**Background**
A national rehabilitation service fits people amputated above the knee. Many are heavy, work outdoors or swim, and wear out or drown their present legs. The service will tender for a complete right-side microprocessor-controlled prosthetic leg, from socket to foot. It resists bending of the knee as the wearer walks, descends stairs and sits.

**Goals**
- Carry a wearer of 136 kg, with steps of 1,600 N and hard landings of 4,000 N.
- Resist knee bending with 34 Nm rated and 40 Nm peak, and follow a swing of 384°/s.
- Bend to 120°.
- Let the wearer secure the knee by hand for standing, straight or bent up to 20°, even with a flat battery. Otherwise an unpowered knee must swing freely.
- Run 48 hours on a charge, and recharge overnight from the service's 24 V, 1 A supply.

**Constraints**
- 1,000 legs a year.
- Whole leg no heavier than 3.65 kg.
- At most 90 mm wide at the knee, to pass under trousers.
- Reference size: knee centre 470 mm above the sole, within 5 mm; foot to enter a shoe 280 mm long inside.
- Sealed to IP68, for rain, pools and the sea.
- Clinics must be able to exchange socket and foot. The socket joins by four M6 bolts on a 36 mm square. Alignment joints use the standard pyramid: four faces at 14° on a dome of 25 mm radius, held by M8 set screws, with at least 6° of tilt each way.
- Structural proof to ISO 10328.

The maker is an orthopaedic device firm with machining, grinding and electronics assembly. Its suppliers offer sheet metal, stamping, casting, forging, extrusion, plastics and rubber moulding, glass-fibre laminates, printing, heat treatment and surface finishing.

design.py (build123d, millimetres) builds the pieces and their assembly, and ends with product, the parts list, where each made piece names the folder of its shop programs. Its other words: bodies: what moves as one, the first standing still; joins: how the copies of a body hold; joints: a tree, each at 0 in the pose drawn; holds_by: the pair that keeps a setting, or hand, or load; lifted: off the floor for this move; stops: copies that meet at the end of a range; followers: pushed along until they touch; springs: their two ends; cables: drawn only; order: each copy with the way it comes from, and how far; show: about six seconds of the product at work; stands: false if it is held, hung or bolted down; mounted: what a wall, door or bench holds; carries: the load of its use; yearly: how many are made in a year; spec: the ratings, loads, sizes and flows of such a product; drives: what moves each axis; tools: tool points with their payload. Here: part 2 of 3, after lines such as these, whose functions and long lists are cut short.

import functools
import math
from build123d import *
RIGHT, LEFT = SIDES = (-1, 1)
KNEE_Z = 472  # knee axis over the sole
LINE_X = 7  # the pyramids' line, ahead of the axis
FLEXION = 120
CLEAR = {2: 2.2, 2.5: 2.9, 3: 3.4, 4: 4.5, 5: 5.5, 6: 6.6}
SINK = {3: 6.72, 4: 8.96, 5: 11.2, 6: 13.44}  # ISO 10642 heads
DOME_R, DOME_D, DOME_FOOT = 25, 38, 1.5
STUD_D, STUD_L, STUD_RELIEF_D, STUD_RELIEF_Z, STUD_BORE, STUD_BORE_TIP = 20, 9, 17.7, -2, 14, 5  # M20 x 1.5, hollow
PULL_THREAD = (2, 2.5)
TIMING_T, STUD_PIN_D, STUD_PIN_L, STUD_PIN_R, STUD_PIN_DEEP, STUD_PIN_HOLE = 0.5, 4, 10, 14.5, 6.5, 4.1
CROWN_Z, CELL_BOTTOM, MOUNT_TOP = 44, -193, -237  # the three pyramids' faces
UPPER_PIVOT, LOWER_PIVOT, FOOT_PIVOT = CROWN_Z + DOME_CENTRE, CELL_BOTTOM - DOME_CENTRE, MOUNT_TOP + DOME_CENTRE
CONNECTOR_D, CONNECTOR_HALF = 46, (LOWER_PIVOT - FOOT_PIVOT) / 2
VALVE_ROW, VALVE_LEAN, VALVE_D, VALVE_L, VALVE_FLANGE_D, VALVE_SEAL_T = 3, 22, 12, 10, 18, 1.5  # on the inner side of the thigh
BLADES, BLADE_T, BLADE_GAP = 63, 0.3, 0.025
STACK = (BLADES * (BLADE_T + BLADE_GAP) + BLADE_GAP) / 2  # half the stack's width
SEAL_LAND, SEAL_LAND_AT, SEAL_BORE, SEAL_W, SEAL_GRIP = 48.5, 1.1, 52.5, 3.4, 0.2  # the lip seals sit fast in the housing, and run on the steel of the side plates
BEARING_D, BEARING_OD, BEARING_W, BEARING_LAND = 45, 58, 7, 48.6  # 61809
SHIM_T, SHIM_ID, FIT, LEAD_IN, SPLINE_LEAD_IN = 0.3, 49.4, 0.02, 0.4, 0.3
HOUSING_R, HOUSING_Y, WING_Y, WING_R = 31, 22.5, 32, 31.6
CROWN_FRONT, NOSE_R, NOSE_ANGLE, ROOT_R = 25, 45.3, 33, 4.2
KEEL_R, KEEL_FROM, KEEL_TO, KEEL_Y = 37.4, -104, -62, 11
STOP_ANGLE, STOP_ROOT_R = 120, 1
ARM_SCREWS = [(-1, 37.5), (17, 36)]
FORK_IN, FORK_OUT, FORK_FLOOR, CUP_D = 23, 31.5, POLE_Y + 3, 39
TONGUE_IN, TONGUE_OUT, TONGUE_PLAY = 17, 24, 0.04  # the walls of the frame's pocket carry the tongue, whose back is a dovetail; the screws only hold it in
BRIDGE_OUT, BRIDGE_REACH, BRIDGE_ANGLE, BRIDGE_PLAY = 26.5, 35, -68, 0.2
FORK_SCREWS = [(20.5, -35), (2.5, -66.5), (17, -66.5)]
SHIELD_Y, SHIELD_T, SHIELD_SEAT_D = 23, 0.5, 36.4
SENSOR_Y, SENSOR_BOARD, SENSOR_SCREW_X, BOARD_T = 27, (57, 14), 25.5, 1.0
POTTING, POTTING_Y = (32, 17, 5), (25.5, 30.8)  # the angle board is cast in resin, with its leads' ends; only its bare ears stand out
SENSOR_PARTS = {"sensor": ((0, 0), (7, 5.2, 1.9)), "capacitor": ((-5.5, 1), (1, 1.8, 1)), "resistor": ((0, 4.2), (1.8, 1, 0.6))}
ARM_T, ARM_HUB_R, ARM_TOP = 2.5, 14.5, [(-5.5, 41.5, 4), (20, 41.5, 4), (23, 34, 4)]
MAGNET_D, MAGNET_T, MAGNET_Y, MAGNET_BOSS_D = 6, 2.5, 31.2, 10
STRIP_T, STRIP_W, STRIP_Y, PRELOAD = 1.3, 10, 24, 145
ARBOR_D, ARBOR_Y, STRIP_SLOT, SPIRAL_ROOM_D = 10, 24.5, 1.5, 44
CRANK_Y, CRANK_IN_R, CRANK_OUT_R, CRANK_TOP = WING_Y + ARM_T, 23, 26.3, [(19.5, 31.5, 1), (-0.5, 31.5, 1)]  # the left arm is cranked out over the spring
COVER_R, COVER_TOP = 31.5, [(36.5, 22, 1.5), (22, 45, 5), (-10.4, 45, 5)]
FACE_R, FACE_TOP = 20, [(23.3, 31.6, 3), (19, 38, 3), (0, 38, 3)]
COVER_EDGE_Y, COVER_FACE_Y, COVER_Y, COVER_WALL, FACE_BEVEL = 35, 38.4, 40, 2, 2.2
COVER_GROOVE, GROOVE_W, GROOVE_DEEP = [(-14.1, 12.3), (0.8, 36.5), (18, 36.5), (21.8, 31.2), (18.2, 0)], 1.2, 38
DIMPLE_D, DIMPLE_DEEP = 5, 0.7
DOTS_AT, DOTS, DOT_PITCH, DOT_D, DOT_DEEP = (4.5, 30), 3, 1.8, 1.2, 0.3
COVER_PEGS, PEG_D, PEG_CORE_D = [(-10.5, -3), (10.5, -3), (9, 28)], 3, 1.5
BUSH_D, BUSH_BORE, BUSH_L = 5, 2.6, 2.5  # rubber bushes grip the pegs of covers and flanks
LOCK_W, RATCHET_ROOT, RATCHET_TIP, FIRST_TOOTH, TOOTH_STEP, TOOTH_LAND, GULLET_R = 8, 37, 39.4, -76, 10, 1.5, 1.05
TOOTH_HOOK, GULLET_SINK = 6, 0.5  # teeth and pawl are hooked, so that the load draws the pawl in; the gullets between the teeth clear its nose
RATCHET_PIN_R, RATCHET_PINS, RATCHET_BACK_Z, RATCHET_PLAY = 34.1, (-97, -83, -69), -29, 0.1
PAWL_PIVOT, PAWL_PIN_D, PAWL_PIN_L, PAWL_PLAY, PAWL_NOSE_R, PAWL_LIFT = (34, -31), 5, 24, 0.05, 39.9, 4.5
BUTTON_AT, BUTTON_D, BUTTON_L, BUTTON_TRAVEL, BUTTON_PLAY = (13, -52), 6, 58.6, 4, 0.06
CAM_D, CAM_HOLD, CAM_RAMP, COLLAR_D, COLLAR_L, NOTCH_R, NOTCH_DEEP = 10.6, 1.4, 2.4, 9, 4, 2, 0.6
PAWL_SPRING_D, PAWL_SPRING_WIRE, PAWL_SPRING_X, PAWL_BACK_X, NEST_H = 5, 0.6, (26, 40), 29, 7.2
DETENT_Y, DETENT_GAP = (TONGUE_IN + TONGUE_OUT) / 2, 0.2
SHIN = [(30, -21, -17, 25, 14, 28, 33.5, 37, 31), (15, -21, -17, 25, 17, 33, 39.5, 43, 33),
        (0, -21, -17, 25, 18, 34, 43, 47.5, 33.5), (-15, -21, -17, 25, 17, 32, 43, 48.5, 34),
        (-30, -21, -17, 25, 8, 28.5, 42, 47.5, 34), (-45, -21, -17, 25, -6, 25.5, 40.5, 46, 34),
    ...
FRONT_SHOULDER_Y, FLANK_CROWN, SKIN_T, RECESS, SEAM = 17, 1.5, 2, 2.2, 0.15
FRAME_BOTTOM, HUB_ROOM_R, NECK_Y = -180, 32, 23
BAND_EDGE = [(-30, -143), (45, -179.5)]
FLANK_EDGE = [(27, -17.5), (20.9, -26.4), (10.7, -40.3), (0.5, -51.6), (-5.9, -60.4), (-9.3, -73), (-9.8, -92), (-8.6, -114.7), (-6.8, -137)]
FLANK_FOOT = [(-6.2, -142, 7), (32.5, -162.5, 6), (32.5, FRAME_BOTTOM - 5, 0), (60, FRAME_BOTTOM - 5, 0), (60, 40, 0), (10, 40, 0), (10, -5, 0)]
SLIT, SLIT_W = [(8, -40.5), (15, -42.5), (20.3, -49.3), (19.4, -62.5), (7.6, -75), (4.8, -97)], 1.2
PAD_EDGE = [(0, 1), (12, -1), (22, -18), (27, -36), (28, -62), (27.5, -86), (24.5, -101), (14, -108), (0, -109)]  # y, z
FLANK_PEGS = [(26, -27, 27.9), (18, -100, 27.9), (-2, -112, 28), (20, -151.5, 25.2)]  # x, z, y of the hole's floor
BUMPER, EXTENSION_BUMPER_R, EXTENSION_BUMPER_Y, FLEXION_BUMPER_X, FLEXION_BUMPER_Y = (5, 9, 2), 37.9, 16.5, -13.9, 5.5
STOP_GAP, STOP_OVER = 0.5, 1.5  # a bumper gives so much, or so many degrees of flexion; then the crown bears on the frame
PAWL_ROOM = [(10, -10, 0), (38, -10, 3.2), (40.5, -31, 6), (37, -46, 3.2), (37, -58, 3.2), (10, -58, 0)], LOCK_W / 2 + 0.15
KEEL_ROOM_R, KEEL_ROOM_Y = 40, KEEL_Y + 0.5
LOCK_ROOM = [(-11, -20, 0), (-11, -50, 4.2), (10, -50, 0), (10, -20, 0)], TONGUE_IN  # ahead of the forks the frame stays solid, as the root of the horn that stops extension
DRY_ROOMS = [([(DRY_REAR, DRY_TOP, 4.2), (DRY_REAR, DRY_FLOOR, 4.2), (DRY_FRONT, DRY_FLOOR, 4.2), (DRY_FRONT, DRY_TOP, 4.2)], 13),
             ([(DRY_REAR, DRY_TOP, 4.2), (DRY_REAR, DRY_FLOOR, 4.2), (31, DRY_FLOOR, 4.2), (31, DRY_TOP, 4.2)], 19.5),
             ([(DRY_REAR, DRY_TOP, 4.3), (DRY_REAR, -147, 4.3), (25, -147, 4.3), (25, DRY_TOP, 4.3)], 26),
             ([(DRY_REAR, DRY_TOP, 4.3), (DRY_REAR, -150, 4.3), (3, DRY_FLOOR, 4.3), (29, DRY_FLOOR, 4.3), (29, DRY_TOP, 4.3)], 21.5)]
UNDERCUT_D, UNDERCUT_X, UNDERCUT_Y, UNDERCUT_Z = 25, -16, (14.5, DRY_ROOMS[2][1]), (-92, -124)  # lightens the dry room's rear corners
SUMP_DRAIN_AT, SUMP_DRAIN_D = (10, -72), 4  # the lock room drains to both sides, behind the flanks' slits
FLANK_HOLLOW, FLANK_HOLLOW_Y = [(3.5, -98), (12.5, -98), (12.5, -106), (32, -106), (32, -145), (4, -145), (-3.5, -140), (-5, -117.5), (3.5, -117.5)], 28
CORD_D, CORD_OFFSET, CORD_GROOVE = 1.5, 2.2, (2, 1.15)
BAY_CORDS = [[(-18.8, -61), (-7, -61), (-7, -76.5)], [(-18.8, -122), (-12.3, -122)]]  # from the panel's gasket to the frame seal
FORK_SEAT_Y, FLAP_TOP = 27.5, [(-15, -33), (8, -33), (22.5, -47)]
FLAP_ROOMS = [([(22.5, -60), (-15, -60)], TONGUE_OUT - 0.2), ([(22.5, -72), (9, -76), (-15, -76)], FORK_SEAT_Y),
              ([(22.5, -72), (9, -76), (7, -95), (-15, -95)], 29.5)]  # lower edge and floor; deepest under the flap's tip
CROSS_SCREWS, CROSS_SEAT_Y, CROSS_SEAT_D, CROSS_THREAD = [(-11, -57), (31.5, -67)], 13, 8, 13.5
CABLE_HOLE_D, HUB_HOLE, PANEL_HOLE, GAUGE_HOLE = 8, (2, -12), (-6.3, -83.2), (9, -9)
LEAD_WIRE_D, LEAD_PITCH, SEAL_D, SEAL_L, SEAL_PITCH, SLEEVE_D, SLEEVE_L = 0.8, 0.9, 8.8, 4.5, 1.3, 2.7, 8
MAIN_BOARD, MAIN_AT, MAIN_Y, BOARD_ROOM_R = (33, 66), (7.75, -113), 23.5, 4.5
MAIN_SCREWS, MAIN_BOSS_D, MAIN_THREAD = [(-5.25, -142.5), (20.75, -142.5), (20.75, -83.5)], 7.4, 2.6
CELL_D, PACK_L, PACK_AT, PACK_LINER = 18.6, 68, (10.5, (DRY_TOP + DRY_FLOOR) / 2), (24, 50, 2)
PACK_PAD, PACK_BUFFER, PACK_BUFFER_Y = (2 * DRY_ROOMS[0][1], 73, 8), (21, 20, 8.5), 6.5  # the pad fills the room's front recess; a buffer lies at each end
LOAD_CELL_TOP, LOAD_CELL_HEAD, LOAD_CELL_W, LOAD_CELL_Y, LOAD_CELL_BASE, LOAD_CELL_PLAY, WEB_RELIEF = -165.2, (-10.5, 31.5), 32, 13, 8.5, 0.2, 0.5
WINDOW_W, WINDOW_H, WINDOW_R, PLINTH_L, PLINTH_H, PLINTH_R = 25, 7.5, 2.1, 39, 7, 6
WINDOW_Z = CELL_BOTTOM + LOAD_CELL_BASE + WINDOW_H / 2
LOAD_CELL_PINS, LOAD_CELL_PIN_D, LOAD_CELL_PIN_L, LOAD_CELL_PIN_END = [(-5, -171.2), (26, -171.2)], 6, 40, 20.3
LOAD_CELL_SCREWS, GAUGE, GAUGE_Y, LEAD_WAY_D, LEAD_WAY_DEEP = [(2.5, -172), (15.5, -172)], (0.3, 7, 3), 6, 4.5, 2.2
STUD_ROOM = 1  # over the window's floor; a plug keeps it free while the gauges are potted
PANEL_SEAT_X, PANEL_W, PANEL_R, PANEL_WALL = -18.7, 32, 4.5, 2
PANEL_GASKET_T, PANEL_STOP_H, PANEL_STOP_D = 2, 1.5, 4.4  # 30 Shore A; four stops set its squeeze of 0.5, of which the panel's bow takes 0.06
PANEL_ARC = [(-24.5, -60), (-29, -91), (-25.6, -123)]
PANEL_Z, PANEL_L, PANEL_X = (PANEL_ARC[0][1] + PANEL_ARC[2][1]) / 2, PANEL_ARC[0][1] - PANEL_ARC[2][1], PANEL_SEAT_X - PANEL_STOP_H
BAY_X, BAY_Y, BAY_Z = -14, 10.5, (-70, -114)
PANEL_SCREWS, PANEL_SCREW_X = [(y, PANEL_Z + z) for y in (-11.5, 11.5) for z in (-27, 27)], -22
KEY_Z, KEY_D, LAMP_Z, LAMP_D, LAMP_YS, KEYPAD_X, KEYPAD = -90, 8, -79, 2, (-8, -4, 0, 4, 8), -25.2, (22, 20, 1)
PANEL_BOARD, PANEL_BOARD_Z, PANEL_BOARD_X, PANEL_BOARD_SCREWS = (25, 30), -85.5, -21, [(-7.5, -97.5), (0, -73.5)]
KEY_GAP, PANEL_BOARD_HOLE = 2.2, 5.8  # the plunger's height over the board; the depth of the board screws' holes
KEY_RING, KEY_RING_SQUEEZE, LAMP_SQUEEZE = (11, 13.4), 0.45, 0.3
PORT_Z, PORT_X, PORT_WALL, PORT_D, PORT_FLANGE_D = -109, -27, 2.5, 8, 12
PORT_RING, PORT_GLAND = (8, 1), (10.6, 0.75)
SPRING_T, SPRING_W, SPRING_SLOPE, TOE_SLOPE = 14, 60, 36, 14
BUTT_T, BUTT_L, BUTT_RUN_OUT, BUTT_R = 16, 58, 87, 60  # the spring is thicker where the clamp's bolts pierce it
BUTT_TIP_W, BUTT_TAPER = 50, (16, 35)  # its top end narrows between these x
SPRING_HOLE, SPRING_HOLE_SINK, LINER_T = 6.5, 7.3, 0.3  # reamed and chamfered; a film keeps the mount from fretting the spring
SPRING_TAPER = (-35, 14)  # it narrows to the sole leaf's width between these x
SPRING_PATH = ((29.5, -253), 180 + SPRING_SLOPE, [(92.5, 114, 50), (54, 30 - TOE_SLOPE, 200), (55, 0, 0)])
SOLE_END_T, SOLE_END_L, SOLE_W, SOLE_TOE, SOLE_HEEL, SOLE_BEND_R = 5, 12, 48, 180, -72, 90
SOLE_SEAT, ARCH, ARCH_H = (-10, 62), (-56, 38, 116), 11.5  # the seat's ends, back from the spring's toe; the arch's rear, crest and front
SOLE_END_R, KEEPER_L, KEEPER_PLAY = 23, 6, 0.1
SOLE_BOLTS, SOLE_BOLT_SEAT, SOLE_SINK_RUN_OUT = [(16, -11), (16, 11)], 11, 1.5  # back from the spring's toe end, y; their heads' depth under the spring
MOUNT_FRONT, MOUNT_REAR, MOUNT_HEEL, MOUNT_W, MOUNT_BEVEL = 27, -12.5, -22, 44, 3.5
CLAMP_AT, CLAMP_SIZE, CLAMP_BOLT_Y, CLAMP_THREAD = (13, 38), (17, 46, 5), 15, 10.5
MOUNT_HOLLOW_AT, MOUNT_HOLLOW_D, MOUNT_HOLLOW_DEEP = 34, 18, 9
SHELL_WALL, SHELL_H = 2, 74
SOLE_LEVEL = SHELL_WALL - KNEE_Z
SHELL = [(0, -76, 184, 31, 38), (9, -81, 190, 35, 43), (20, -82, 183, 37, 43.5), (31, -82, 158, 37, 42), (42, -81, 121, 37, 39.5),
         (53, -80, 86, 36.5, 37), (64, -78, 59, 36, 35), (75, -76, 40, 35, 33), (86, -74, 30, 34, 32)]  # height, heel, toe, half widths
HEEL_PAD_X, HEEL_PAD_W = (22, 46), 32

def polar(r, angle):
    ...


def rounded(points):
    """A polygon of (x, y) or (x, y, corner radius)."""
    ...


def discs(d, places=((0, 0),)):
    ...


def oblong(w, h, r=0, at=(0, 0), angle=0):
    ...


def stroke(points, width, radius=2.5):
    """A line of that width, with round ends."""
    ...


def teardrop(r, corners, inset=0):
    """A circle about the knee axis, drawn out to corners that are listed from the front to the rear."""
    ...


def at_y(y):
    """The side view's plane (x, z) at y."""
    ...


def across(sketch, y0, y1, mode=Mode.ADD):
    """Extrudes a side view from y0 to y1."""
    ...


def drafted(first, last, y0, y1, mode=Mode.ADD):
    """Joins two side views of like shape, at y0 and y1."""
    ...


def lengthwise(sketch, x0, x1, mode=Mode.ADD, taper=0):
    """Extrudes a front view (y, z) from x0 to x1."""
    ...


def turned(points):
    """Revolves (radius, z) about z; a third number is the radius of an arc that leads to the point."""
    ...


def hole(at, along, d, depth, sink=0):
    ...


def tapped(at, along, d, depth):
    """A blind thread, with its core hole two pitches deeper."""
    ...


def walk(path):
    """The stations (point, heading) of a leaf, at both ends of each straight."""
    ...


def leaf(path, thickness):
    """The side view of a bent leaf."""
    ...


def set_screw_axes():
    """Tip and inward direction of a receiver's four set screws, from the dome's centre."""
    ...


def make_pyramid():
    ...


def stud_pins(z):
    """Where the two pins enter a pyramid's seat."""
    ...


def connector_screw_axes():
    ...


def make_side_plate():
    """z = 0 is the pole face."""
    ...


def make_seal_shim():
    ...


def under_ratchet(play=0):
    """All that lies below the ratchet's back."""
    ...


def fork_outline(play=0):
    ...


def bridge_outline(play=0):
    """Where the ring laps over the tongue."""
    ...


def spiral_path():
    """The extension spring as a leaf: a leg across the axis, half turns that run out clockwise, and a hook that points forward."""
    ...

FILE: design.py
def arm(side):
    """Reaches from the crown down to the axis, outside the fork."""
    outer = side * (WING_Y + ARM_T)
    with BuildPart() as part:
        across(teardrop(ARM_HUB_R, ARM_TOP[::-1]), side * WING_Y, outer)
        for x, z in ARM_SCREWS:
            hole((x, outer, z), (0, -side, 0), CLEAR[3], ARM_T, sink=SINK[3])
        if side == RIGHT:
            across(discs(MAGNET_BOSS_D), -MAGNET_Y, -WING_Y)
            hole((0, -MAGNET_Y, 0), (0, -1, 0), MAGNET_D + 0.1, MAGNET_T)
        else:
            across(discs(2 * CRANK_IN_R), WING_Y, outer, Mode.SUBTRACT)
            across(teardrop(ARM_HUB_R, CRANK_TOP) & discs(2 * CRANK_OUT_R), CRANK_Y, CRANK_Y + ARM_T)
            across(discs(ARBOR_D), ARBOR_Y, CRANK_Y)
            across(oblong(ARBOR_D + 2, STRIP_SLOT, angle=spiral_path()[1]), ARBOR_Y, STRIP_Y + STRIP_W, Mode.SUBTRACT)
        across(discs(BUSH_D, COVER_PEGS), 0, side * COVER_Y, Mode.SUBTRACT)
    return part.part


def cover_seats(side):
    """Each peg's place, and the y of the arm's inner face there."""
    return [(peg, CRANK_Y if side == LEFT and math.hypot(*peg) < CRANK_OUT_R else WING_Y) for peg in COVER_PEGS]


def make_sensor_arm():
    return arm(RIGHT)


def make_spring_arm():
    return arm(LEFT)


def make_extension_spring():
    with BuildPart() as part:
        extrude(leaf(spiral_path(), STRIP_T), STRIP_W / 2, both=True)
    return part.part


def make_shield():
    with BuildPart() as part:
        with BuildSketch():
            Circle(CUP_D / 2 - 0.15)
            add(discs(7, [(1, -12)]), mode=Mode.SUBTRACT)
        extrude(amount=SHIELD_T)
    return part.part


def cover_form(wall=0):
    """The right hub cover's outer body, or its room."""
    lean = wall * 0.3
    rings = [(WING_Y - bool(wall), teardrop(COVER_R, COVER_TOP, wall)), (COVER_EDGE_Y - wall * 0.45, teardrop(COVER_R, COVER_TOP, wall + 0.15)),
             (COVER_FACE_Y - wall, teardrop(FACE_R, FACE_TOP, lean)), (COVER_Y - wall, teardrop(FACE_R, FACE_TOP, lean + FACE_BEVEL))]
    with BuildPart() as form:
        loft([at_y(-y) * ring for y, ring in rings], ruled=True)
    return form.part


def hub_cover(side):
    """The cover for that side, drawn as a right one."""
    ball = (DIMPLE_D**2 / 4 + DIMPLE_DEEP**2) / (2 * DIMPLE_DEEP)
    with BuildPart() as part:
        add(cover_form())
        add(cover_form(COVER_WALL), mode=Mode.SUBTRACT)
        for peg, y in cover_seats(side):
            across(discs(PEG_D, [peg]), -y - 0.2, -y - ARM_T)
            drafted(discs(PEG_D + 0.6, [peg]), discs(PEG_D + 0.8, [peg]), -y - ARM_T, 1.5 - COVER_Y)
            drafted(discs(PEG_CORE_D, [peg]), discs(PEG_CORE_D - 0.15, [peg]), -y, COVER_WALL - COVER_Y, Mode.SUBTRACT)
        across(stroke(COVER_GROOVE, GROOVE_W), -GROOVE_DEEP, -COVER_Y - 1, Mode.SUBTRACT)
        with Locations((0, DIMPLE_DEEP - COVER_Y - ball, 0)):
            Sphere(ball, mode=Mode.SUBTRACT)
        with Locations(at_y(-COVER_Y)), Locations(DOTS_AT), GridLocations(DOT_PITCH, 0, DOTS, 1):
            Cone(DOT_D / 2 - DOT_DEEP, DOT_D / 2, DOT_DEEP, align=(Align.CENTER, Align.CENTER, Align.MAX), mode=Mode.SUBTRACT)
    return part.part


def make_right_hub_cover():
    return hub_cover(RIGHT)


def make_left_hub_cover():
    with BuildPart() as part:
        add(mirror(hub_cover(LEFT), Plane.XZ, mode=Mode.PRIVATE))
    return part.part


# ---------------------------------------------------------------- lock

def make_ratchet():
    teeth = []
    for k in range(3):
        face = FIRST_TOOTH - k * TOOTH_STEP
        root = Vector(polar(RATCHET_TIP, face)) - Vector(polar(RATCHET_TIP - RATCHET_ROOT + GULLET_SINK * bool(k), face + TOOTH_HOOK))
        teeth += [(root.X, root.Y, GULLET_R), polar(RATCHET_TIP, face), polar(RATCHET_TIP, face - TOOTH_LAND)]
    with BuildPart() as part:
        with BuildSketch(at_y(0)):
            add(rounded([polar(25, KEEL_TO), polar(RATCHET_ROOT, KEEL_TO), *teeth, polar(RATCHET_ROOT, KEEL_FROM), polar(25, KEEL_FROM)]))
            add(under_ratchet(RATCHET_PLAY), mode=Mode.INTERSECT)
            add(discs(3.1, [polar(RATCHET_PIN_R, a) for a in RATCHET_PINS]), mode=Mode.SUBTRACT)
        extrude(amount=LOCK_W / 2, both=True)
    return part.part


def make_pawl():
    """Drawn lifted: its tail lies on the button's cam."""
    touch, along = Vector(BUTTON_AT) + Vector(polar(CAM_D / 2, -45)), Vector(polar(1, 45))
    heel, throat, nose = touch - 3 * along, touch + 6 * along, FIRST_TOOTH + 0.4
    chin = Vector(polar(PAWL_NOSE_R, nose)) + Vector(polar(4, FIRST_TOOTH + TOOTH_HOOK + PAWL_LIFT))
    with BuildPart() as part:
        with BuildSketch(at_y(0)):
            add(rounded([(*polar(PAWL_NOSE_R, nose), 0.3), polar(PAWL_NOSE_R, nose + 1.2), (*polar(PAWL_NOSE_R + 1.9, nose + 8), 4), (*polar(PAWL_NOSE_R + 1.7, -47), 4),
                         (33, -23.5, 4.5), (41, -30, 4.5), (PAWL_BACK_X, -46, 4), (PAWL_BACK_X, -57, 2), (heel.X + 2, heel.Y - 2, 1), (heel.X, heel.Y, 0.5),
                         (throat.X, throat.Y, 3.2), (19, -44, 3.2), (chin.X, chin.Y, 1)]))
            add(discs(PAWL_PIN_D + PAWL_PLAY, [PAWL_PIVOT]), mode=Mode.SUBTRACT)
        extrude(amount=LOCK_W / 2, both=True)
        hole((PAWL_BACK_X, 0, BUTTON_AT[1]), (-1, 0, 0), PAWL_SPRING_D + 0.4, PAWL_BACK_X - PAWL_SPRING_X[0])
    return part.part


def button_profile():
    """Radius and y, as it stands released: pushed over to the left. The two notches meet in a ridge just where the pawl begins to drop,
    so the ball throws the button home either way."""
    r, right, left = (BUTTON_D - BUTTON_PLAY) / 2, (BUTTON_TRAVEL - BUTTON_L) / 2, (BUTTON_TRAVEL + BUTTON_L) / 2
    stop, ramp = BUTTON_TRAVEL - TONGUE_IN, CAM_HOLD - LOCK_W / 2
    half = math.sqrt(NOTCH_R**2 - (NOTCH_R - NOTCH_DEEP) ** 2)
    wide = BUTTON_TRAVEL - half
    notches = [(r, DETENT_Y - half), (r, DETENT_Y + half, NOTCH_R), (r, DETENT_Y + BUTTON_TRAVEL + wide, (wide**2 + NOTCH_DEEP**2) / (2 * NOTCH_DEEP))]
    return [(r - 0.6, right), (r, right + 0.6), (r, stop), (CAM_D / 2, stop), (CAM_D / 2, ramp), (BUTTON_D / 2, ramp + CAM_RAMP),
            (BUTTON_D / 2, TONGUE_IN - COLLAR_L), (COLLAR_D / 2, TONGUE_IN - COLLAR_L), (COLLAR_D / 2, TONGUE_IN), (r, TONGUE_IN), *notches, (r, left - 0.6), (r - 0.6, left)]


def make_lock_button():
    profile = button_profile()
    with BuildPart() as part:
        turned([(0, profile[0][1]), *profile, (0, profile[-1][1])])
    return part.part


def make_pawl_spring():
    return tube(PAWL_SPRING_D, PAWL_SPRING_D - 2 * PAWL_SPRING_WIRE, PAWL_SPRING_X[1] - PAWL_SPRING_X[0])


def make_bumper():
    with BuildPart() as part:
        extrude(oblong(BUMPER[0], BUMPER[1], 1), BUMPER[2])
    return part.part


# ---------------------------------------------------------------- shin

@functools.cache
def skin(side, inset=0):
    """Half of the shin's outer body, or the surface that lies so far under its flank and front; it reaches a little past the middle."""
    wires = []
    for z, ridge, xs, ys, xb, xf, xc, xn, w in SHIN:
        past, yf, yc = -1 - inset / 2, w - FLANK_CROWN, FRONT_SHOULDER_Y
        bulge = Vector(yf - yc, xc - xf).normalized() * 1.2
        points = [(ridge, past), (ridge + 0.35 * (xs - ridge), ys / 2), (xs, ys), (xb, yf), ((xb + xf) / 2, w), (xf, yf),
                  ((xf + xc) / 2 + bulge.X, (yf + yc) / 2 + bulge.Y), (xc, yc), (xn - 0.33 * (xn - xc), yc / 2), (xn + 0.05, past)]
        inward = [(1, 0), (1, 0), (1, -0.3), (0.3, -1), (0, -1), (-0.5, -0.95), (-0.74, -0.67), (-0.95, -0.45), (-0.97, -0.25), (-1, 0)]
        p = [Vector(x + inset * a, side * (y + inset * b), z) for (x, y), (a, b) in zip(points, inward)]
        rear, side_face, bevel, front = (Edge.make_bezier(a, 2 * m - (a + b) / 2, b) for a, m, b in (p[0:3], p[3:6], p[5:8], p[7:10]))
        wires.append(Wire([rear, Edge.make_line(p[2], p[3]), side_face, bevel, front, Edge.make_line(p[9], p[0])]))
    return Solid.make_loft(wires)


def flank_outline(gap=0):
    """The side view of the recess that the dark panels lie in."""
    with BuildSketch() as sketch:
        with BuildLine():
            Spline(*[(x + gap, z) for x, z in FLANK_EDGE])
            Polyline((FLANK_EDGE[-1][0] + gap, FLANK_EDGE[-1][1]), *[(x + gap, z + gap) for x, z, _ in FLANK_FOOT], (FLANK_EDGE[0][0] + gap, FLANK_EDGE[0][1]))
        make_face()
        for x, z, r in FLANK_FOOT[:2]:
            fillet(sketch.vertices().sort_by_distance((x + gap, z + gap, 0))[0], min(r, 5))
    return sketch.sketch


def over_horn(drop):
    """All that lies above the crown's stop face, and so far under it."""
    a = Vector(polar(drop, NOSE_ANGLE - 90))
    b = a + Vector(polar(80, NOSE_ANGLE))
    return rounded([(a.X, a.Y), (b.X, b.Y), (-40, b.Y), (-40, -20), (0, -20)])


def over_stop(over=STOP_OVER):
    """All that lies above the frame's face of the flexion stop."""
    return rounded([(0, 0), polar(60, 180), polar(60, STOP_ANGLE + FLEXION + over)])


def pad_outline(gap=0):
    """The front pad, seen from the front."""
    half = [(y + gap, z + gap * (1 if z > -10 else -1 if z < -100 else 0)) for y, z in PAD_EDGE[1:-1]]
    with BuildSketch() as sketch:
        with BuildLine():
            Spline((0, PAD_EDGE[0][1] + gap), *half, (0, PAD_EDGE[-1][1] - gap), tangents=((1, 0), (-1, 0)), tangent_scalars=(1, 1))
            mirror(about=Plane.YZ)
        make_face()
    return sketch.sketch


def cord_path():
    with BuildSketch() as sketch:
        add(rounded(DRY_ROOMS[0][0]))
        offset(amount=CORD_OFFSET)
    return sketch.sketch


def frame_form(side):
    """The shin's body, recessed for the flank panel and the front pad."""
    with BuildPart() as recess:
        across(flank_outline(), -side * 0.5, side * 40)
        add(skin(side, RECESS), mode=Mode.SUBTRACT)
    with BuildPart() as form:
        add(skin(side))
        across(oblong(200, 400, 0, (0, FRAME_BOTTOM + 195)), 0, side * 40, Mode.INTERSECT)
        add(recess.part, mode=Mode.SUBTRACT)
    return form.part


def flap_room(lower_edge):
    with BuildSketch() as sketch:
        add(flank_outline(0.1))
        add(rounded([*FLAP_TOP, *lower_edge]), mode=Mode.INTERSECT)
        fillet(sketch.vertices(), 2.2)
    return sketch.sketch


def flank_hollow():
    """Lightens the frame under the flank, between the pegs."""
    with BuildSketch() as sketch:
        add(rounded(FLANK_HOLLOW))
        offset(amount=-3.2)
        offset(amount=3.2)
    return sketch.sketch


def neck_outline():
    return rounded([*BAND_EDGE, (BAND_EDGE[1][0], -200), (BAND_EDGE[0][0], -200)])

def frame(side):
    """One half of the shin frame: the wet lock room above, the sealed room for battery and board below."""
    far, outward, inward = side * 40, (0, side, 0), (0, -side, 0)
    with BuildSketch() as keel_room:
        Circle(KEEL_ROOM_R)
        add(oblong(60, 100, 0, (25, 0)), mode=Mode.INTERSECT)
    with BuildSketch() as board_room:
        add(rounded(DRY_ROOMS[2][0]))
        for x, z in MAIN_SCREWS if side == RIGHT else ():
            out = Vector(math.copysign(5, x - MAIN_AT[0]), math.copysign(5, z - MAIN_AT[1]))
            add(oblong(MAIN_BOSS_D + 10, MAIN_BOSS_D + 10, 3, (x + out.X, z + out.Y)), mode=Mode.SUBTRACT)
        offset(amount=-BOARD_ROOM_R)
        offset(amount=BOARD_ROOM_R)
    with BuildPart() as part:
        add(frame_form(side))
        across(oblong(200, 20, 0, (0, FRAME_BOTTOM - 10)), 0, far, Mode.SUBTRACT)
        across(discs(2 * HUB_ROOM_R), 0, far, Mode.SUBTRACT)
        across(over_horn(STOP_GAP), 0, far, Mode.SUBTRACT)
        across(over_horn(BUMPER[2]), side * KEEL_ROOM_Y, far, Mode.SUBTRACT)
        across(neck_outline(), side * NECK_Y, far, Mode.SUBTRACT)
        across(over_stop(), side * KEEL_ROOM_Y, far, Mode.SUBTRACT)
        across(oblong(40, 20, 0, (-20, 10 - HOUSING_R - BUMPER[2])), 0, side * KEEL_ROOM_Y, Mode.SUBTRACT)  # the ledge for the flexion bumper
        across(keel_room.sketch, 0, side * KEEL_ROOM_Y, Mode.SUBTRACT)
        for outline, depth in (PAWL_ROOM, LOCK_ROOM, *DRY_ROOMS[:2], DRY_ROOMS[3], (DRY_ROOMS[2][0], MAIN_Y)):
            across(rounded(outline), 0, side * depth, Mode.SUBTRACT)
        across(board_room.sketch, 0, side * DRY_ROOMS[2][1], Mode.SUBTRACT)
        across(stroke([(UNDERCUT_X + UNDERCUT_D / 2, z) for z in UNDERCUT_Z], UNDERCUT_D), *(side * y for y in UNDERCUT_Y), Mode.SUBTRACT)
        across(fork_outline(TONGUE_PLAY), 0, side * TONGUE_OUT, Mode.SUBTRACT)
        across(bridge_outline(TONGUE_PLAY), 0, side * (BRIDGE_OUT + BRIDGE_PLAY), Mode.SUBTRACT)
        across(oblong(10, NEST_H, 1.05, (PAWL_SPRING_X[1] - 5, BUTTON_AT[1])), 0, side * (PAWL_SPRING_D / 2 + 0.2), Mode.SUBTRACT)
        for roof, depth in ((LOAD_CELL_TOP + LOAD_CELL_PLAY, LOAD_CELL_Y), (WINDOW_Z + WINDOW_H / 2, LOAD_CELL_Y + WEB_RELIEF)):
            across(oblong(LOAD_CELL_HEAD[1] - LOAD_CELL_HEAD[0] + 2 * LOAD_CELL_PLAY, 40, 3.1, (sum(LOAD_CELL_HEAD) / 2, roof - 20)), 0, side * depth, Mode.SUBTRACT)
        across(oblong(20, PANEL_L + 4, 2.1, (PANEL_SEAT_X - 10, PANEL_Z)), 0, side * (PANEL_W / 2 + SEAM), Mode.SUBTRACT)
        across(oblong(20, BAY_Z[0] - BAY_Z[1], 3.1, (BAY_X - 10, sum(BAY_Z) / 2)), 0, side * BAY_Y, Mode.SUBTRACT)
        for lower_edge, floor in FLAP_ROOMS:
            across(flap_room(lower_edge), side * floor, far, Mode.SUBTRACT)
        across(flank_hollow(), side * FLANK_HOLLOW_Y, far, Mode.SUBTRACT)
        across(discs(SUMP_DRAIN_D, [SUMP_DRAIN_AT]), 0, far, Mode.SUBTRACT)
        across(discs(SINK[4] + 1, FORK_SCREWS[:1]), side * FORK_SEAT_Y, far, Mode.SUBTRACT)
        for x, z, floor in FLANK_PEGS:
            hole((x, side * floor, z), outward, BUSH_D, 10)
        for x, z in FORK_SCREWS:
            hole((x, side * FORK_SEAT_Y, z), inward, CLEAR[4], 5, sink=SINK[4])
        for x, z in LOAD_CELL_SCREWS:
            hole((x, side * NECK_Y, z), inward, CLEAR[5], NECK_Y, sink=SINK[5])
        for x, z in LOAD_CELL_PINS:
            hole((x, side * LOAD_CELL_Y, z), outward, LOAD_CELL_PIN_D, LOAD_CELL_PIN_END - LOAD_CELL_Y, sink=LOAD_CELL_PIN_D + 2 * LEAD_IN)
        for y, z in PANEL_SCREWS:
            if y * side > 0:
                tapped((PANEL_SEAT_X, y, z), (1, 0, 0), 2.5, 6)
        hole((PAWL_PIVOT[0], 0, PAWL_PIVOT[1]), outward, PAWL_PIN_D, PAWL_PIN_L / 2 + 0.5)
        if side == RIGHT:
            with BuildSketch(at_y(0)):
                offset(cord_path(), CORD_GROOVE[0] / 2)
                add(offset(cord_path(), -CORD_GROOVE[0] / 2, mode=Mode.PRIVATE), mode=Mode.SUBTRACT)
            extrude(amount=CORD_GROOVE[1], dir=outward, mode=Mode.SUBTRACT)
            for points in BAY_CORDS:
                across(stroke(points, CORD_GROOVE[0]), 0, side * CORD_GROOVE[1], Mode.SUBTRACT)
            for x, z in CROSS_SCREWS:
                tapped((x, 0, z), outward, 4, CROSS_THREAD)
            for x, z in MAIN_SCREWS:
                tapped((x, -MAIN_Y, z), outward, 2, MAIN_THREAD)
            hole((*HUB_HOLE, -70), (0, 0, -1), CABLE_HOLE_D, 12)
            hole((*GAUGE_HOLE, LOAD_CELL_TOP), (0, 0, 1), CABLE_HOLE_D, 7)
            hole((BAY_X, *PANEL_HOLE), (1, 0, 0), CABLE_HOLE_D, 9)
        else:
            across(discs(CLEAR[4], CROSS_SCREWS), 0, far, Mode.SUBTRACT)
            across(discs(CROSS_SEAT_D, CROSS_SCREWS), CROSS_SEAT_Y, far, Mode.SUBTRACT)
    return part.part


def make_right_frame():
    return frame(RIGHT)


def make_left_frame():
    return frame(LEFT)


def flank_form(side):
    """A flank panel before its inner side is taken away."""
    near, far, draft = side * SEAM, side * 40, 0.45
    with BuildPart() as form:
        drafted(flank_outline(SEAM), flank_outline(SEAM + draft), near, far)
        drafted(*(teardrop(COVER_R + gap, [(x + gap, z, r) for x, z, r in COVER_TOP]) for gap in (0.25, 0.25 + draft)), 0, far, Mode.SUBTRACT)
        drafted(over_horn(BUMPER[2]), over_horn(BUMPER[2] + draft), 0, far, Mode.SUBTRACT)
        drafted(*(oblong(200, 20, 0, (0, FRAME_BOTTOM - 10 + gap)) for gap in (0, draft)), 0, far, Mode.SUBTRACT)
        across(stroke(SLIT, SLIT_W), 0, far, Mode.SUBTRACT)  # frees the flap that presses the lock button
        lengthwise(pad_outline(SEAM), 20, 60, Mode.SUBTRACT)
        add(skin(side), mode=Mode.INTERSECT)
    return form.part


def flank_pegs(side):
    with BuildPart() as pegs:
        for x, z, floor in FLANK_PEGS:
            across(discs(PEG_D, [(x, z)]), side * (floor + 0.3), side * 40)
        add(skin(side, SKIN_T / 2), mode=Mode.INTERSECT)
    return pegs.part


def flank(side):
    with BuildPart() as part:
        add(flank_form(side))
        add(skin(side, SKIN_T), mode=Mode.SUBTRACT)
        add(flank_pegs(side))
    return part.part


def make_right_flank():
    return flank(RIGHT)


def make_left_flank():
    return flank(LEFT)


def pad_form(side, gap=0):
    with BuildPart() as form:
        lengthwise(pad_outline(gap), 20, 60)
        across(oblong(200, 400), 0, side * 40, Mode.INTERSECT)
        add(skin(side), mode=Mode.INTERSECT)
    return form.part


def make_front_pad():
    with BuildPart() as half:
        add(pad_form(RIGHT))
        add(skin(RIGHT, RECESS), mode=Mode.SUBTRACT)
    with BuildPart() as part:
        add(half.part)
        mirror(about=Plane.XZ)
    return part.part


def panel_form(wall=0):
    """The rear panel's outer body, or its room."""
    (x0, z0), (x1, z1), (x2, z2) = PANEL_ARC
    with BuildSketch() as profile:
        with BuildLine():
            ThreePointArc((x0 + wall, z0), (x1 + wall, z1), (x2 + wall, z2))
            Polyline((x2 + wall, z2), (0, z2), (0, z0), (x0 + wall, z0))
        make_face()
    with BuildPart() as form:
        lengthwise(oblong(PANEL_W - 2 * wall, PANEL_L - 2 * wall, PANEL_R - wall, (0, PANEL_Z)), PANEL_X, -32, taper=2)
        across(profile.sketch, -20, 20, Mode.INTERSECT)
        if not wall:
            fillet(form.faces().sort_by(Axis.X)[0].edges(), 1.2)
    return form.part


def make_rear_panel():
    with BuildPart() as inside:
        lengthwise(discs(7, PANEL_SCREWS), PANEL_X, -32, taper=-1)
        lengthwise(discs(4.4, PANEL_BOARD_SCREWS), PANEL_BOARD_X, -32, taper=-1)
        lengthwise(oblong(KEYPAD[0] + 1, KEYPAD[1] + 1, 2, (0, (KEY_Z + LAMP_Z) / 2 - 1.5)), KEYPAD_X, -32)
        lengthwise(discs(KEY_RING[1] + 1, [(0, KEY_Z)]), KEYPAD_X, -32)
        lengthwise(discs(PORT_FLANGE_D + 4, [(0, PORT_Z)]), PORT_X + PORT_WALL, -32)
        add(panel_form(PANEL_WALL / 2), mode=Mode.INTERSECT)
    with BuildPart() as part:
        add(panel_form())
        add(panel_form(PANEL_WALL), mode=Mode.SUBTRACT)
        add(inside.part)
        lengthwise(discs(PANEL_STOP_D, PANEL_SCREWS), PANEL_X, PANEL_SEAT_X)
        lengthwise(discs(CLEAR[2.5], PANEL_SCREWS), 0, -32, Mode.SUBTRACT)
        lengthwise(discs(4.9, PANEL_SCREWS), PANEL_SCREW_X, -32, Mode.SUBTRACT, taper=-1)
        lengthwise(discs(1.7, PANEL_BOARD_SCREWS), 0, PANEL_BOARD_X - PANEL_BOARD_HOLE, Mode.SUBTRACT)
        lengthwise(discs(KEY_D + 0.4, [(0, KEY_Z)]), 0, -32, Mode.SUBTRACT)
        lengthwise(discs(LAMP_D, [(y, LAMP_Z) for y in LAMP_YS]), 0, -32, Mode.SUBTRACT)
        lengthwise(discs(PORT_D + 0.2, [(0, PORT_Z)]), 0, -32, Mode.SUBTRACT)
        lengthwise(discs(PORT_FLANGE_D + 0.6, [(0, PORT_Z)]), PORT_X, -32, Mode.SUBTRACT)
        lengthwise(discs(PORT_GLAND[0], [(0, PORT_Z)]), PORT_X + PORT_GLAND[1], -32, Mode.SUBTRACT)
    return part.part


def make_keypad():
    """Clear silicone: the power key with its plunger, a ring that the board presses against the panel, and five light guides that plug their holes."""
    with BuildPart() as part:
        lengthwise(discs(KEY_RING[1], [(0, KEY_Z)]), KEYPAD_X, PANEL_BOARD_X + KEY_RING_SQUEEZE)
        lengthwise(discs(KEY_RING[0], [(0, KEY_Z)]), KEYPAD_X + KEYPAD[2], 0, Mode.SUBTRACT)
        lengthwise(oblong(KEYPAD[0], KEYPAD[1] - 2, 4, (0, (KEY_Z + LAMP_Z) / 2 - 1.5)), KEYPAD_X, KEYPAD_X + KEYPAD[2])
        lengthwise(discs(KEY_D, [(0, KEY_Z)]), KEYPAD_X, PANEL_ARC[1][0])
        lengthwise(discs(3, [(0, KEY_Z)]), KEYPAD_X, PANEL_BOARD_X - KEY_GAP)
        lengthwise(discs(LAMP_D + LAMP_SQUEEZE, [(y, LAMP_Z) for y in LAMP_YS]), KEYPAD_X, PANEL_ARC[1][0] + 0.7)
    return part.part


def panel_gasket_outline():
    with BuildSketch() as sketch:
        RectangleRounded(PANEL_W, PANEL_L, PANEL_R)
        RectangleRounded(PANEL_BOARD[0] + 1, BAY_Z[0] - BAY_Z[1], 3, mode=Mode.SUBTRACT)
        add(discs(PANEL_STOP_D + 0.4, [(y, z - PANEL_Z) for y, z in PANEL_SCREWS]), mode=Mode.SUBTRACT)
    return sketch.sketch


def make_panel_gasket():
    with BuildPart() as part:
        extrude(panel_gasket_outline(), PANEL_GASKET_T)
    return part.part


def make_load_cell():
    """Two gauged webs, one on each side of the window, carry all the load; the leads leave by a groove across the head."""
    plinth, neck, (nape, nose) = CELL_BOTTOM + PLINTH_H, WINDOW_Z + WINDOW_H / 2, LOAD_CELL_HEAD
    rear, front, heel, toe = (LINE_X + way * length / 2 for length in (LOAD_CELL_W, PLINTH_L) for way in (-1, 1))
    with BuildPart() as part:
        across(rounded([(nape, LOAD_CELL_TOP, 3.3), (nape, neck + 1.5, 0), (rear, neck - 1, 3.1), (rear, plinth, 3.1), (heel, plinth, 0), (heel, CELL_BOTTOM, 0),
                        (toe, CELL_BOTTOM, 0), (toe, plinth, 0), (front, plinth, 3.1), (front, neck, 3.1), (nose, neck, 3.3), (nose, LOAD_CELL_TOP, 3.3)]), -LOAD_CELL_Y, LOAD_CELL_Y)
        extrude(Plane.XY.offset(CELL_BOTTOM) * oblong(PLINTH_L, DOME_D, PLINTH_R, (LINE_X, 0)), PLINTH_H)
        across(oblong(WINDOW_W, WINDOW_H, WINDOW_R, (LINE_X, WINDOW_Z)), -DOME_D, DOME_D, Mode.SUBTRACT)
        across(oblong(LEAD_WAY_D, 4 * LEAD_WAY_DEEP, WINDOW_R, (GAUGE_HOLE[0], LOAD_CELL_TOP + LEAD_WAY_DEEP)), -DOME_D, DOME_D, Mode.SUBTRACT)
        across(discs(5, LOAD_CELL_SCREWS), -LOAD_CELL_Y, LOAD_CELL_Y, Mode.SUBTRACT)
        across(discs(LOAD_CELL_PIN_D - FIT, LOAD_CELL_PINS), -LOAD_CELL_Y, LOAD_CELL_Y, Mode.SUBTRACT)
        hole((LINE_X, 0, CELL_BOTTOM), (0, 0, 1), STUD_D, LOAD_CELL_BASE + STUD_ROOM)
        for at in stud_pins(CELL_BOTTOM):
            hole(at, (0, 0, 1), STUD_PIN_D - FIT, STUD_PIN_DEEP)
        hole((*GAUGE_HOLE, LOAD_CELL_TOP), (0, 0, -1), LEAD_WAY_D, 13)
    return part.part


def foam(width, length, thickness):
    with BuildPart() as part:
        extrude(oblong(width, length, 4), thickness)
    return part.part


def make_pack_pad():
    return foam(*PACK_PAD)


def make_pack_liner():
    return foam(*PACK_LINER)


def make_pack_buffer():
    return foam(*PACK_BUFFER)


def board(size, corner, holes, d):
    with BuildPart() as part:
        with BuildSketch():
            RectangleRounded(*size, corner)
            add(discs(d, holes), mode=Mode.SUBTRACT)
        extrude(amount=BOARD_T)
    return part.part


MAIN_HOLES = [(MAIN_AT[0] - x, z - MAIN_AT[1]) for x, z in MAIN_SCREWS]
SENSOR_HOLES = [(-SENSOR_SCREW_X, 0), (SENSOR_SCREW_X, 0)]
PANEL_HOLES = [(-y, z - PANEL_BOARD_Z) for y, z in PANEL_BOARD_SCREWS]


def make_main_board():
    return board(MAIN_BOARD, 4, MAIN_HOLES, CLEAR[2])


def make_angle_board():
    return board(SENSOR_BOARD, 3, SENSOR_HOLES, CLEAR[2])


def make_panel_board():
    return board(PANEL_BOARD, 2, PANEL_HOLES, 2.4)


# ---------------------------------------------------------------- foot

def on_spring(end, distance, rise, y=0):
    """A point so far in from the spring's top (0) or toe (-1) end, and so far over its middle; and the way up from that face."""
    point, heading = walk(SPRING_PATH)[end]
    along = Vector(polar(1, heading + 180 * bool(end)))
    up = Vector(along.Y, -along.X)
    point = point + distance * along + rise * up
    return Vector(point.X, y, point.Y), Vector(up.X, 0, up.Y)


def beside_spring(end, distance, rise):
    point, _ = on_spring(end, distance, rise)
    return point.X, point.Z


def spring_profile():
    edge = [(0, BUTT_T / 2), (BUTT_L, BUTT_T / 2), (BUTT_RUN_OUT, SPRING_T / 2)]
    with BuildSketch() as sketch:
        add(leaf(SPRING_PATH, SPRING_T))
        add(rounded([beside_spring(0, d, way * rise) for way in (1, -1) for d, rise in edge[::way]]))
        for way in (1, -1):
            fillet(sketch.vertices().sort_by_distance(beside_spring(0, BUTT_RUN_OUT, way * SPRING_T / 2))[0], BUTT_R)
    return sketch.sketch


def spring_holes():
    return [*(on_spring(0, d, BUTT_T / 2, s * CLAMP_BOLT_Y) for d in CLAMP_AT for s in SIDES), *(on_spring(-1, d, SPRING_T / 2, y) for d, y in SOLE_BOLTS)]


def plan_view(edge):
    """The outline of an edge of (x, width, corner radius) and its mirror image."""
    return rounded([(x, side * w / 2, r) for side in SIDES for x, w, r in edge[::-side]])


def milled_spring():
    upper = zip(BUTT_TAPER, (SPRING_W, BUTT_TIP_W), (BUTT_R / 2, 0))
    lower = zip((*SPRING_TAPER, SOLE_TOE), (SPRING_W, SOLE_W, SOLE_W), (BUTT_R, BUTT_R, 0))
    between = Plane.XY.offset((MOUNT_TOP - KNEE_Z) / 2)
    with BuildPart() as part:
        for edge, way in ((upper, 1), (lower, -1)):
            extrude(between * plan_view([(2 * SOLE_HEEL, SPRING_W, 0), *edge]), KNEE_Z, dir=(0, 0, way))
        across(spring_profile(), -SPRING_W, SPRING_W, Mode.INTERSECT)
    return part.part


def make_foot_spring():
    with BuildPart() as part:
        add(milled_spring())
        for at, up in spring_holes()[:4]:
            hole(at, -up, SPRING_HOLE, BUTT_T, sink=SPRING_HOLE_SINK)
        for at, up in spring_holes()[4:]:
            hole(at - SPRING_T * up, up, SPRING_HOLE, SPRING_T, sink=SPRING_HOLE_SINK)
    return part.part


def make_spring_liner():
    """x runs down the spring from its top end."""
    with BuildPart() as part:
        with BuildSketch():
            add(oblong(BUTT_L, MOUNT_W + 2, 2, (BUTT_L / 2, 0)))
            add(discs(SPRING_HOLE_SINK, [(d, s * CLAMP_BOLT_Y) for d in CLAMP_AT for s in SIDES]), mode=Mode.SUBTRACT)
        extrude(amount=LINER_T)
    return part.part


def sole_profile():
    """Thickest where it leaves the spring's seat, and tapered with the moment toward heel and toe."""
    (rear, crest, front), top = ARCH, SOLE_LEVEL + SOLE_END_T
    under = [(rear, SOLE_LEVEL), (crest, SOLE_LEVEL + ARCH_H), (front, SOLE_LEVEL)]
    seat = [beside_spring(-1, back, -SPRING_T / 2) for back in SOLE_SEAT]
    return rounded([(SOLE_HEEL, top), (SOLE_HEEL, SOLE_LEVEL), *((*p, SOLE_BEND_R) for p in under), (SOLE_TOE, SOLE_LEVEL), (SOLE_TOE, top),
                    *((*p, SOLE_BEND_R) for p in ((SOLE_TOE - SOLE_END_L, top), *seat)), (SOLE_HEEL + SOLE_END_L, top, SOLE_BEND_R / 2)])


def sole_outline(play=0):
    return oblong(SOLE_TOE - SOLE_HEEL + 2 * play, SOLE_W + 2 * play, SOLE_END_R + play, ((SOLE_TOE + SOLE_HEEL) / 2, 0))


def milled_sole():
    with BuildPart() as part:
        across(sole_profile(), -SOLE_W, SOLE_W)
        extrude(Plane.XY.offset(-KNEE_Z) * sole_outline(), 50, mode=Mode.INTERSECT)
    return part.part


def sole_bolt_seats():
    return [on_spring(-1, back, -SPRING_T / 2 - SOLE_BOLT_SEAT, y) for back, y in SOLE_BOLTS]


def make_sole_leaf():
    with BuildPart() as part:
        add(milled_sole())
        for at, up in sole_bolt_seats():
            hole(at - SOLE_SINK_RUN_OUT * up, up, CLEAR[6], SOLE_BOLT_SEAT + SOLE_SINK_RUN_OUT, sink=SINK[6] + 2 * SOLE_SINK_RUN_OUT)
    return part.part


def make_heel_pad():
    with BuildSketch() as wedge:
        add(oblong(HEEL_PAD_X[1] - HEEL_PAD_X[0], 30, 0, (sum(HEEL_PAD_X) / 2, 25 - KNEE_Z)))
        add(leaf(SPRING_PATH, SPRING_T), mode=Mode.SUBTRACT)
        add(sole_profile(), mode=Mode.SUBTRACT)
    between = wedge.faces().sort_by_distance((sum(HEEL_PAD_X) / 2, 27 - KNEE_Z, 0))[0]
    with BuildPart() as part:
        across(between, -HEEL_PAD_W / 2, HEEL_PAD_W / 2)
    return part.part


def mount_face(x):
    """The height of the liner's top face at x."""
    start, _ = on_spring(0, 0, BUTT_T / 2 + LINER_T)
    return start.Z + (x - start.X) * math.tan(math.radians(SPRING_SLOPE))


def make_foot_mount():
    with BuildPart() as part:
        across(rounded([(MOUNT_REAR, MOUNT_TOP, 0), (MOUNT_FRONT, MOUNT_TOP, 0), (MOUNT_FRONT, mount_face(MOUNT_FRONT), 0), (MOUNT_HEEL, mount_face(MOUNT_HEEL), 0)]), -MOUNT_W / 2, MOUNT_W / 2)
        chamfer(part.faces().sort_by(Axis.X)[0].edges().filter_by(Plane.XZ), MOUNT_BEVEL)
        tapped((LINE_X, 0, MOUNT_TOP), (0, 0, -1), STUD_D, STUD_L + 2.5)
        for at in stud_pins(MOUNT_TOP):
            hole(at, (0, 0, -1), STUD_PIN_D - FIT, STUD_PIN_DEEP)
        for at, up in spring_holes()[:4]:
            tapped(at + LINER_T * up, up, 6, CLAMP_THREAD)
        hole(*on_spring(0, MOUNT_HOLLOW_AT, BUTT_T / 2 + LINER_T), MOUNT_HOLLOW_D, MOUNT_HOLLOW_DEEP)
    return part.part


def make_clamp_bar():
    with BuildPart() as part:
        extrude(oblong(*CLAMP_SIZE[:2], 6), CLAMP_SIZE[2])
        for side in (RIGHT, LEFT):
            hole((0, side * CLAMP_BOLT_Y, 0), (0, 0, 1), CLEAR[6], CLAMP_SIZE[2], sink=SINK[6])
    return part.part


def shrunk(rows, wall):
    """Rows (z, rear, front, half widths ...) that lie one wall inside the given ones."""
    out = []
    for k, row in enumerate(rows):
        a, b = rows[max(k - 1, 0)], rows[min(k + 1, len(rows) - 1)]
        out.append((row[0], *(v + (1 if i == 1 else -1) * wall * math.hypot(1, (b[i] - a[i]) / (b[0] - a[0])) for i, v in enumerate(row) if i)))
    return out


def shell_form(wall=0):
    """The foot shell's outer body, or its room, from the sole up."""
    wires = []
    for z, heel, toe, a, b in shrunk(SHELL, wall):
        ankle, ball = heel + a, toe - 1.3 * b
        middle, rear, front = (ankle + ball) / 2, heel - a / 3, toe + (toe - ball) / 3
        p = [Vector(x, y, z) for x, y in ((ankle, a), (rear, a), (rear, -a), (ankle, -a), (middle, -a), (middle, -b),
                                          (ball, -b), (front, -b), (front, b), (ball, b), (middle, b), (middle, a), (ankle, a))]
        wires.append(Wire([Edge.make_bezier(*p[k:k + 4]) for k in range(0, 12, 3)]))
    with BuildPart() as form:
        add(Solid.make_loft(wires))
        split(bisect_by=Plane.XY.offset(SHELL_H + wall), keep=Keep.BOTTOM)
        if wall:
            split(bisect_by=Plane.XY.offset(wall))
    return form.part


def shell_room():
    """At heel and toe it leaves a keeper, which the shell's stretch hooks over the sole leaf."""
    with BuildPart() as keepers:
        extrude(oblong(400, 200), SHELL_WALL + SOLE_END_T + SHELL_WALL)
        extrude(oblong(SOLE_TOE - SOLE_HEEL - 2 * KEEPER_L, 200, 0, ((SOLE_TOE + SOLE_HEEL) / 2, 0)), 20, mode=Mode.SUBTRACT)
        extrude(sole_outline(KEEPER_PLAY), SHELL_WALL + SOLE_END_T + KEEPER_PLAY, mode=Mode.SUBTRACT)
    with BuildPart() as room:
        add(shell_form(SHELL_WALL))
        add(keepers.part, mode=Mode.SUBTRACT)
    return room.part


def make_foot_shell():
    with BuildPart() as part:
        add(shell_form())
        add(shell_room(), mode=Mode.SUBTRACT)
    return part.part


# ---------------------------------------------------------------- bought parts

def tube(outside, inside, length):
    with BuildPart() as part:
        turned([(inside / 2, 0), (outside / 2, 0), (outside / 2, length), (inside / 2, length)])
    return part.part


def rod(d, z0, z1):
    with BuildPart() as part:
        turned([(0, z0), (d / 2 - 0.1 * d, z0), (d / 2, z0 + 0.1 * d), (d / 2, z1 - 0.1 * d), (d / 2 - 0.1 * d, z1), (0, z1)])
    return part.part


def screw(kind, d, length):
    """A cap, button, pan, countersunk or set screw, with its key socket."""
    r, tip = d / 2, 0.1 * d
    cap, pan = {2.5: 2.25, 4: 3.5}.get(d, 0), {2: 2, 2.2: 2}.get(d, 0)
    head = {"cap": [(r, 0), (cap, 0), (cap, 0.9 * d), (cap - tip, d), (0, d)],
            "button": [(r, 0), (0.875 * d, 0), (0.875 * d, 0.08 * d), (0.42 * d, 0.55 * d, -d), (0, 0.55 * d)],
            "pan": [(r, 0), (pan, 0), (pan, 0.9), (pan - 0.7, 1.6), (0, 1.6)],
            "sunk": [(r, r - SINK.get(d, 0) / 2), (SINK.get(d, 0) / 2, 0), (0, 0)], "set": [(r, -tip), (r - tip, 0), (0, 0)]}[kind]
    key = {"cap": {2.5: 2, 4: 3}, "button": {6: 4}, "pan": {2: 1.5, 2.2: 1.5}, "sunk": {3: 2, 4: 2.5, 5: 3, 6: 4}, "set": {8: 4}}[kind][d]
    with BuildPart() as part:
        turned([(0, -length), (r - tip, -length), (r, tip - length), *head])
        with BuildSketch(Plane.XY.offset(head[-1][1])):
            RegularPolygon(key / 2, 6, major_radius=False)
        extrude(amount=-0.42 * d, mode=Mode.SUBTRACT)
    return part.part


def make_pyramid_pin():
    with BuildPart() as part:
        add(rod(STUD_PIN_D, 0, STUD_PIN_L))
        tapped((0, 0, STUD_PIN_L), (0, 0, -1), *PULL_THREAD)
    return part.part


def nut(d, flats, height):
    with BuildPart() as part:
        with BuildSketch():
            RegularPolygon(flats / 2, 6, major_radius=False)
            Circle(d / 2, mode=Mode.SUBTRACT)
        extrude(amount=height)
    return part.part


def locking_nut(d, flats, height, collar):
    with BuildPart() as part:
        add(nut(d, flats, height))
        turned([(d / 2, height), (0.47 * flats, height), (0.47 * flats, height + collar - 0.7), (0.4 * flats, height + collar), (d / 2, height + collar)])
    return part.part


def o_ring(bore, cord):
    with BuildPart() as part:
        Torus((bore + cord) / 2, cord / 2)
    return part.part


def cord(path):
    with BuildPart() as part:
        with BuildSketch(Plane(path @ 0, z_dir=path % 0)):
            Circle(CORD_D / 2)
        sweep(path=path)
    return part.part


def make_bearing_inner_ring():
    with BuildPart() as part:
        add(tube(BEARING_LAND, BEARING_D, BEARING_W))
        chamfer(part.edges().filter_by(GeomType.CIRCLE).group_by(SortBy.RADIUS)[0], 0.3)
    return part.part


def make_bearing_outer_ring():
    """With its balls and both seals."""
    lip, land, r, w = BEARING_LAND / 2 + 0.1, BEARING_OD / 2 - 1.8, BEARING_OD / 2, BEARING_W
    with BuildPart() as part:
        turned([(lip, 0.4), (land, 0.4), (land, 0), (r - 0.3, 0), (r, 0.3), (r, w - 0.3), (r - 0.3, w), (land, w), (land, w - 0.4), (lip, w - 0.4)])
    return part.part


def make_plunger_body():
    with BuildPart() as part:
        turned([(0, -9), (1.7, -9), (2, -8.7), (2, -0.3), (1.7, 0), (1.3, 0), (1.3, -5.5), (0, -5.5)])
        with Locations((0, 0, -9)):
            Box(5, 0.6, 1.4, mode=Mode.SUBTRACT)
    return part.part


def make_plunger_ball():
    with BuildPart() as part:
        Sphere(1.25)
    return part.part


def make_running_seal():
    """A U of PTFE that opens toward the fluid, with the spring that presses its lip."""
    land, bore, w = (SEAL_LAND - SEAL_GRIP) / 2, (SEAL_BORE + SEAL_GRIP) / 2, SEAL_W
    with BuildPart() as part:
        turned([(land, 0), (land + 0.4, 0), (land + 0.5, w - 1.2), (bore - 0.5, w - 1.2), (bore - 0.4, 0), (bore, 0), (bore, w), (land + 0.3, w), (land, 0.6)])
    return part.part


def make_valve():
    """z = 0 is the flange's face; the barrel ends in the release button."""
    r, flange = VALVE_D / 2, VALVE_FLANGE_D / 2
    with BuildPart() as part:
        turned([(0, 1), (2, 1), (2, -1.5), (flange - 1, -1.5), (flange, -0.5), (flange, 0), (r, 0), (r, VALVE_L), (3.5, VALVE_L), (3.5, VALVE_L + 2), (0, VALVE_L + 2.5)])
    return part.part


def make_battery():
    """Four 18650 cells in a shrink sleeve, with the protection board on their ends."""
    with BuildPart() as part:
        with BuildSketch():
            RectangleRounded(2 * CELL_D, 2 * CELL_D, CELL_D / 2)
        extrude(amount=PACK_L / 2, both=True)
    return part.part

def make_port():
    flange = PORT_FLANGE_D / 2
    with BuildPart() as part:
        turned([(0, -9), (PORT_D / 2, -9), (PORT_D / 2, 0), (flange, 0), (flange, 1), (flange - 0.5, 1.5), (1.95, 1.5), (1.95, -6.5), (0.65, -6.5), (0.65, 0.5), (0, 0.5)])
        with Locations((0, 0, -10), (0, 2.6, -10)):
            Box(1.6, 0.4, 2.4)
    return part.part


def grommet(d, length, pitch, columns, rows):
    """A plug with a hole for each lead."""
    with BuildPart() as part:
        with BuildSketch():
            Circle(d / 2)
            with GridLocations(pitch, pitch, columns, rows):
                Circle(LEAD_WIRE_D / 2, mode=Mode.SUBTRACT)
        extrude(amount=length)
    return part.part


def make_gauge():
    with BuildPart() as part:
        Box(*GAUGE)
    return part.part


GAUGE_PLACES = [(LINE_X + web * (WINDOW_W - GAUGE[0]) / 2, side * GAUGE_Y, WINDOW_Z) for web in (-1, 1) for side in SIDES]


def make_gauge_potting():
    """Fills the load cell's window and lead hole, over the gauges, their links and the leads' ends. It is too soft to take load from the webs."""
    with BuildPart() as part:
        across(oblong(WINDOW_W, WINDOW_H, WINDOW_R, (LINE_X, WINDOW_Z)), -LOAD_CELL_Y, LOAD_CELL_Y)
        extrude(Plane.XY.offset(WINDOW_Z) * discs(LEAD_WAY_D, [GAUGE_HOLE]), LOAD_CELL_TOP - LEAD_WAY_DEEP - WINDOW_Z)
        hole((LINE_X, 0, CELL_BOTTOM), (0, 0, 1), STUD_D, LOAD_CELL_BASE + STUD_ROOM)
        with Locations(*GAUGE_PLACES):
            Box(*GAUGE, mode=Mode.SUBTRACT)
    return part.part


def make_sensor_potting():
    with BuildPart() as part:
        across(oblong(*POTTING), -POTTING_Y[0], -POTTING_Y[1])
        across(oblong(*SENSOR_BOARD), -SENSOR_Y, -SENSOR_Y - BOARD_T, Mode.SUBTRACT)
        for at, (w, h, t) in SENSOR_PARTS.values():
            across(oblong(w, h, 0, at), -SENSOR_Y, -SENSOR_Y - BOARD_T - t, Mode.SUBTRACT)
    return part.part


# ---------------------------------------------------------------- places

KNEE = Pos(0, 0, KNEE_Z)


def placed(at, z_dir, x_dir=None):
    return KNEE * Location(Plane(at, x_dir=x_dir, z_dir=z_dir))


def on_side(side, y, at=(0, 0)):
    """On the knee axis or at (x, z), with z pointing out to that side."""
    return placed((at[0], side * y, at[1]), (0, side, 0), (1, 0, 0))


def world(x, y, z):
    return [round(x, 3), round(y, 3), round(z + KNEE_Z, 3)]


BLADE_YS = [STACK - BLADE_GAP - BLADE_T - k * (BLADE_T + BLADE_GAP) for k in range(BLADES)]
SET_SCREWS = [*((Vector(LINE_X, 0, UPPER_PIVOT) + t, w) for t, w in set_screw_axes()),
              *((Vector(LINE_X, 0, LOWER_PIVOT - CONNECTOR_HALF) + t, w) for t, w in connector_screw_axes())]
PYRAMID_SEATS = [(CROWN_Z, 1), (CELL_BOTTOM, -1), (MOUNT_TOP, 1)]
DETENT_X = BUTTON_AT[0] + (BUTTON_D - BUTTON_PLAY) / 2

if __name__ == "__main__":
    pyramid, side_plate, shim, bush = make_pyramid(), make_side_plate(), make_seal_shim(), tube(BUSH_D - 0.05, BUSH_BORE, BUSH_L)
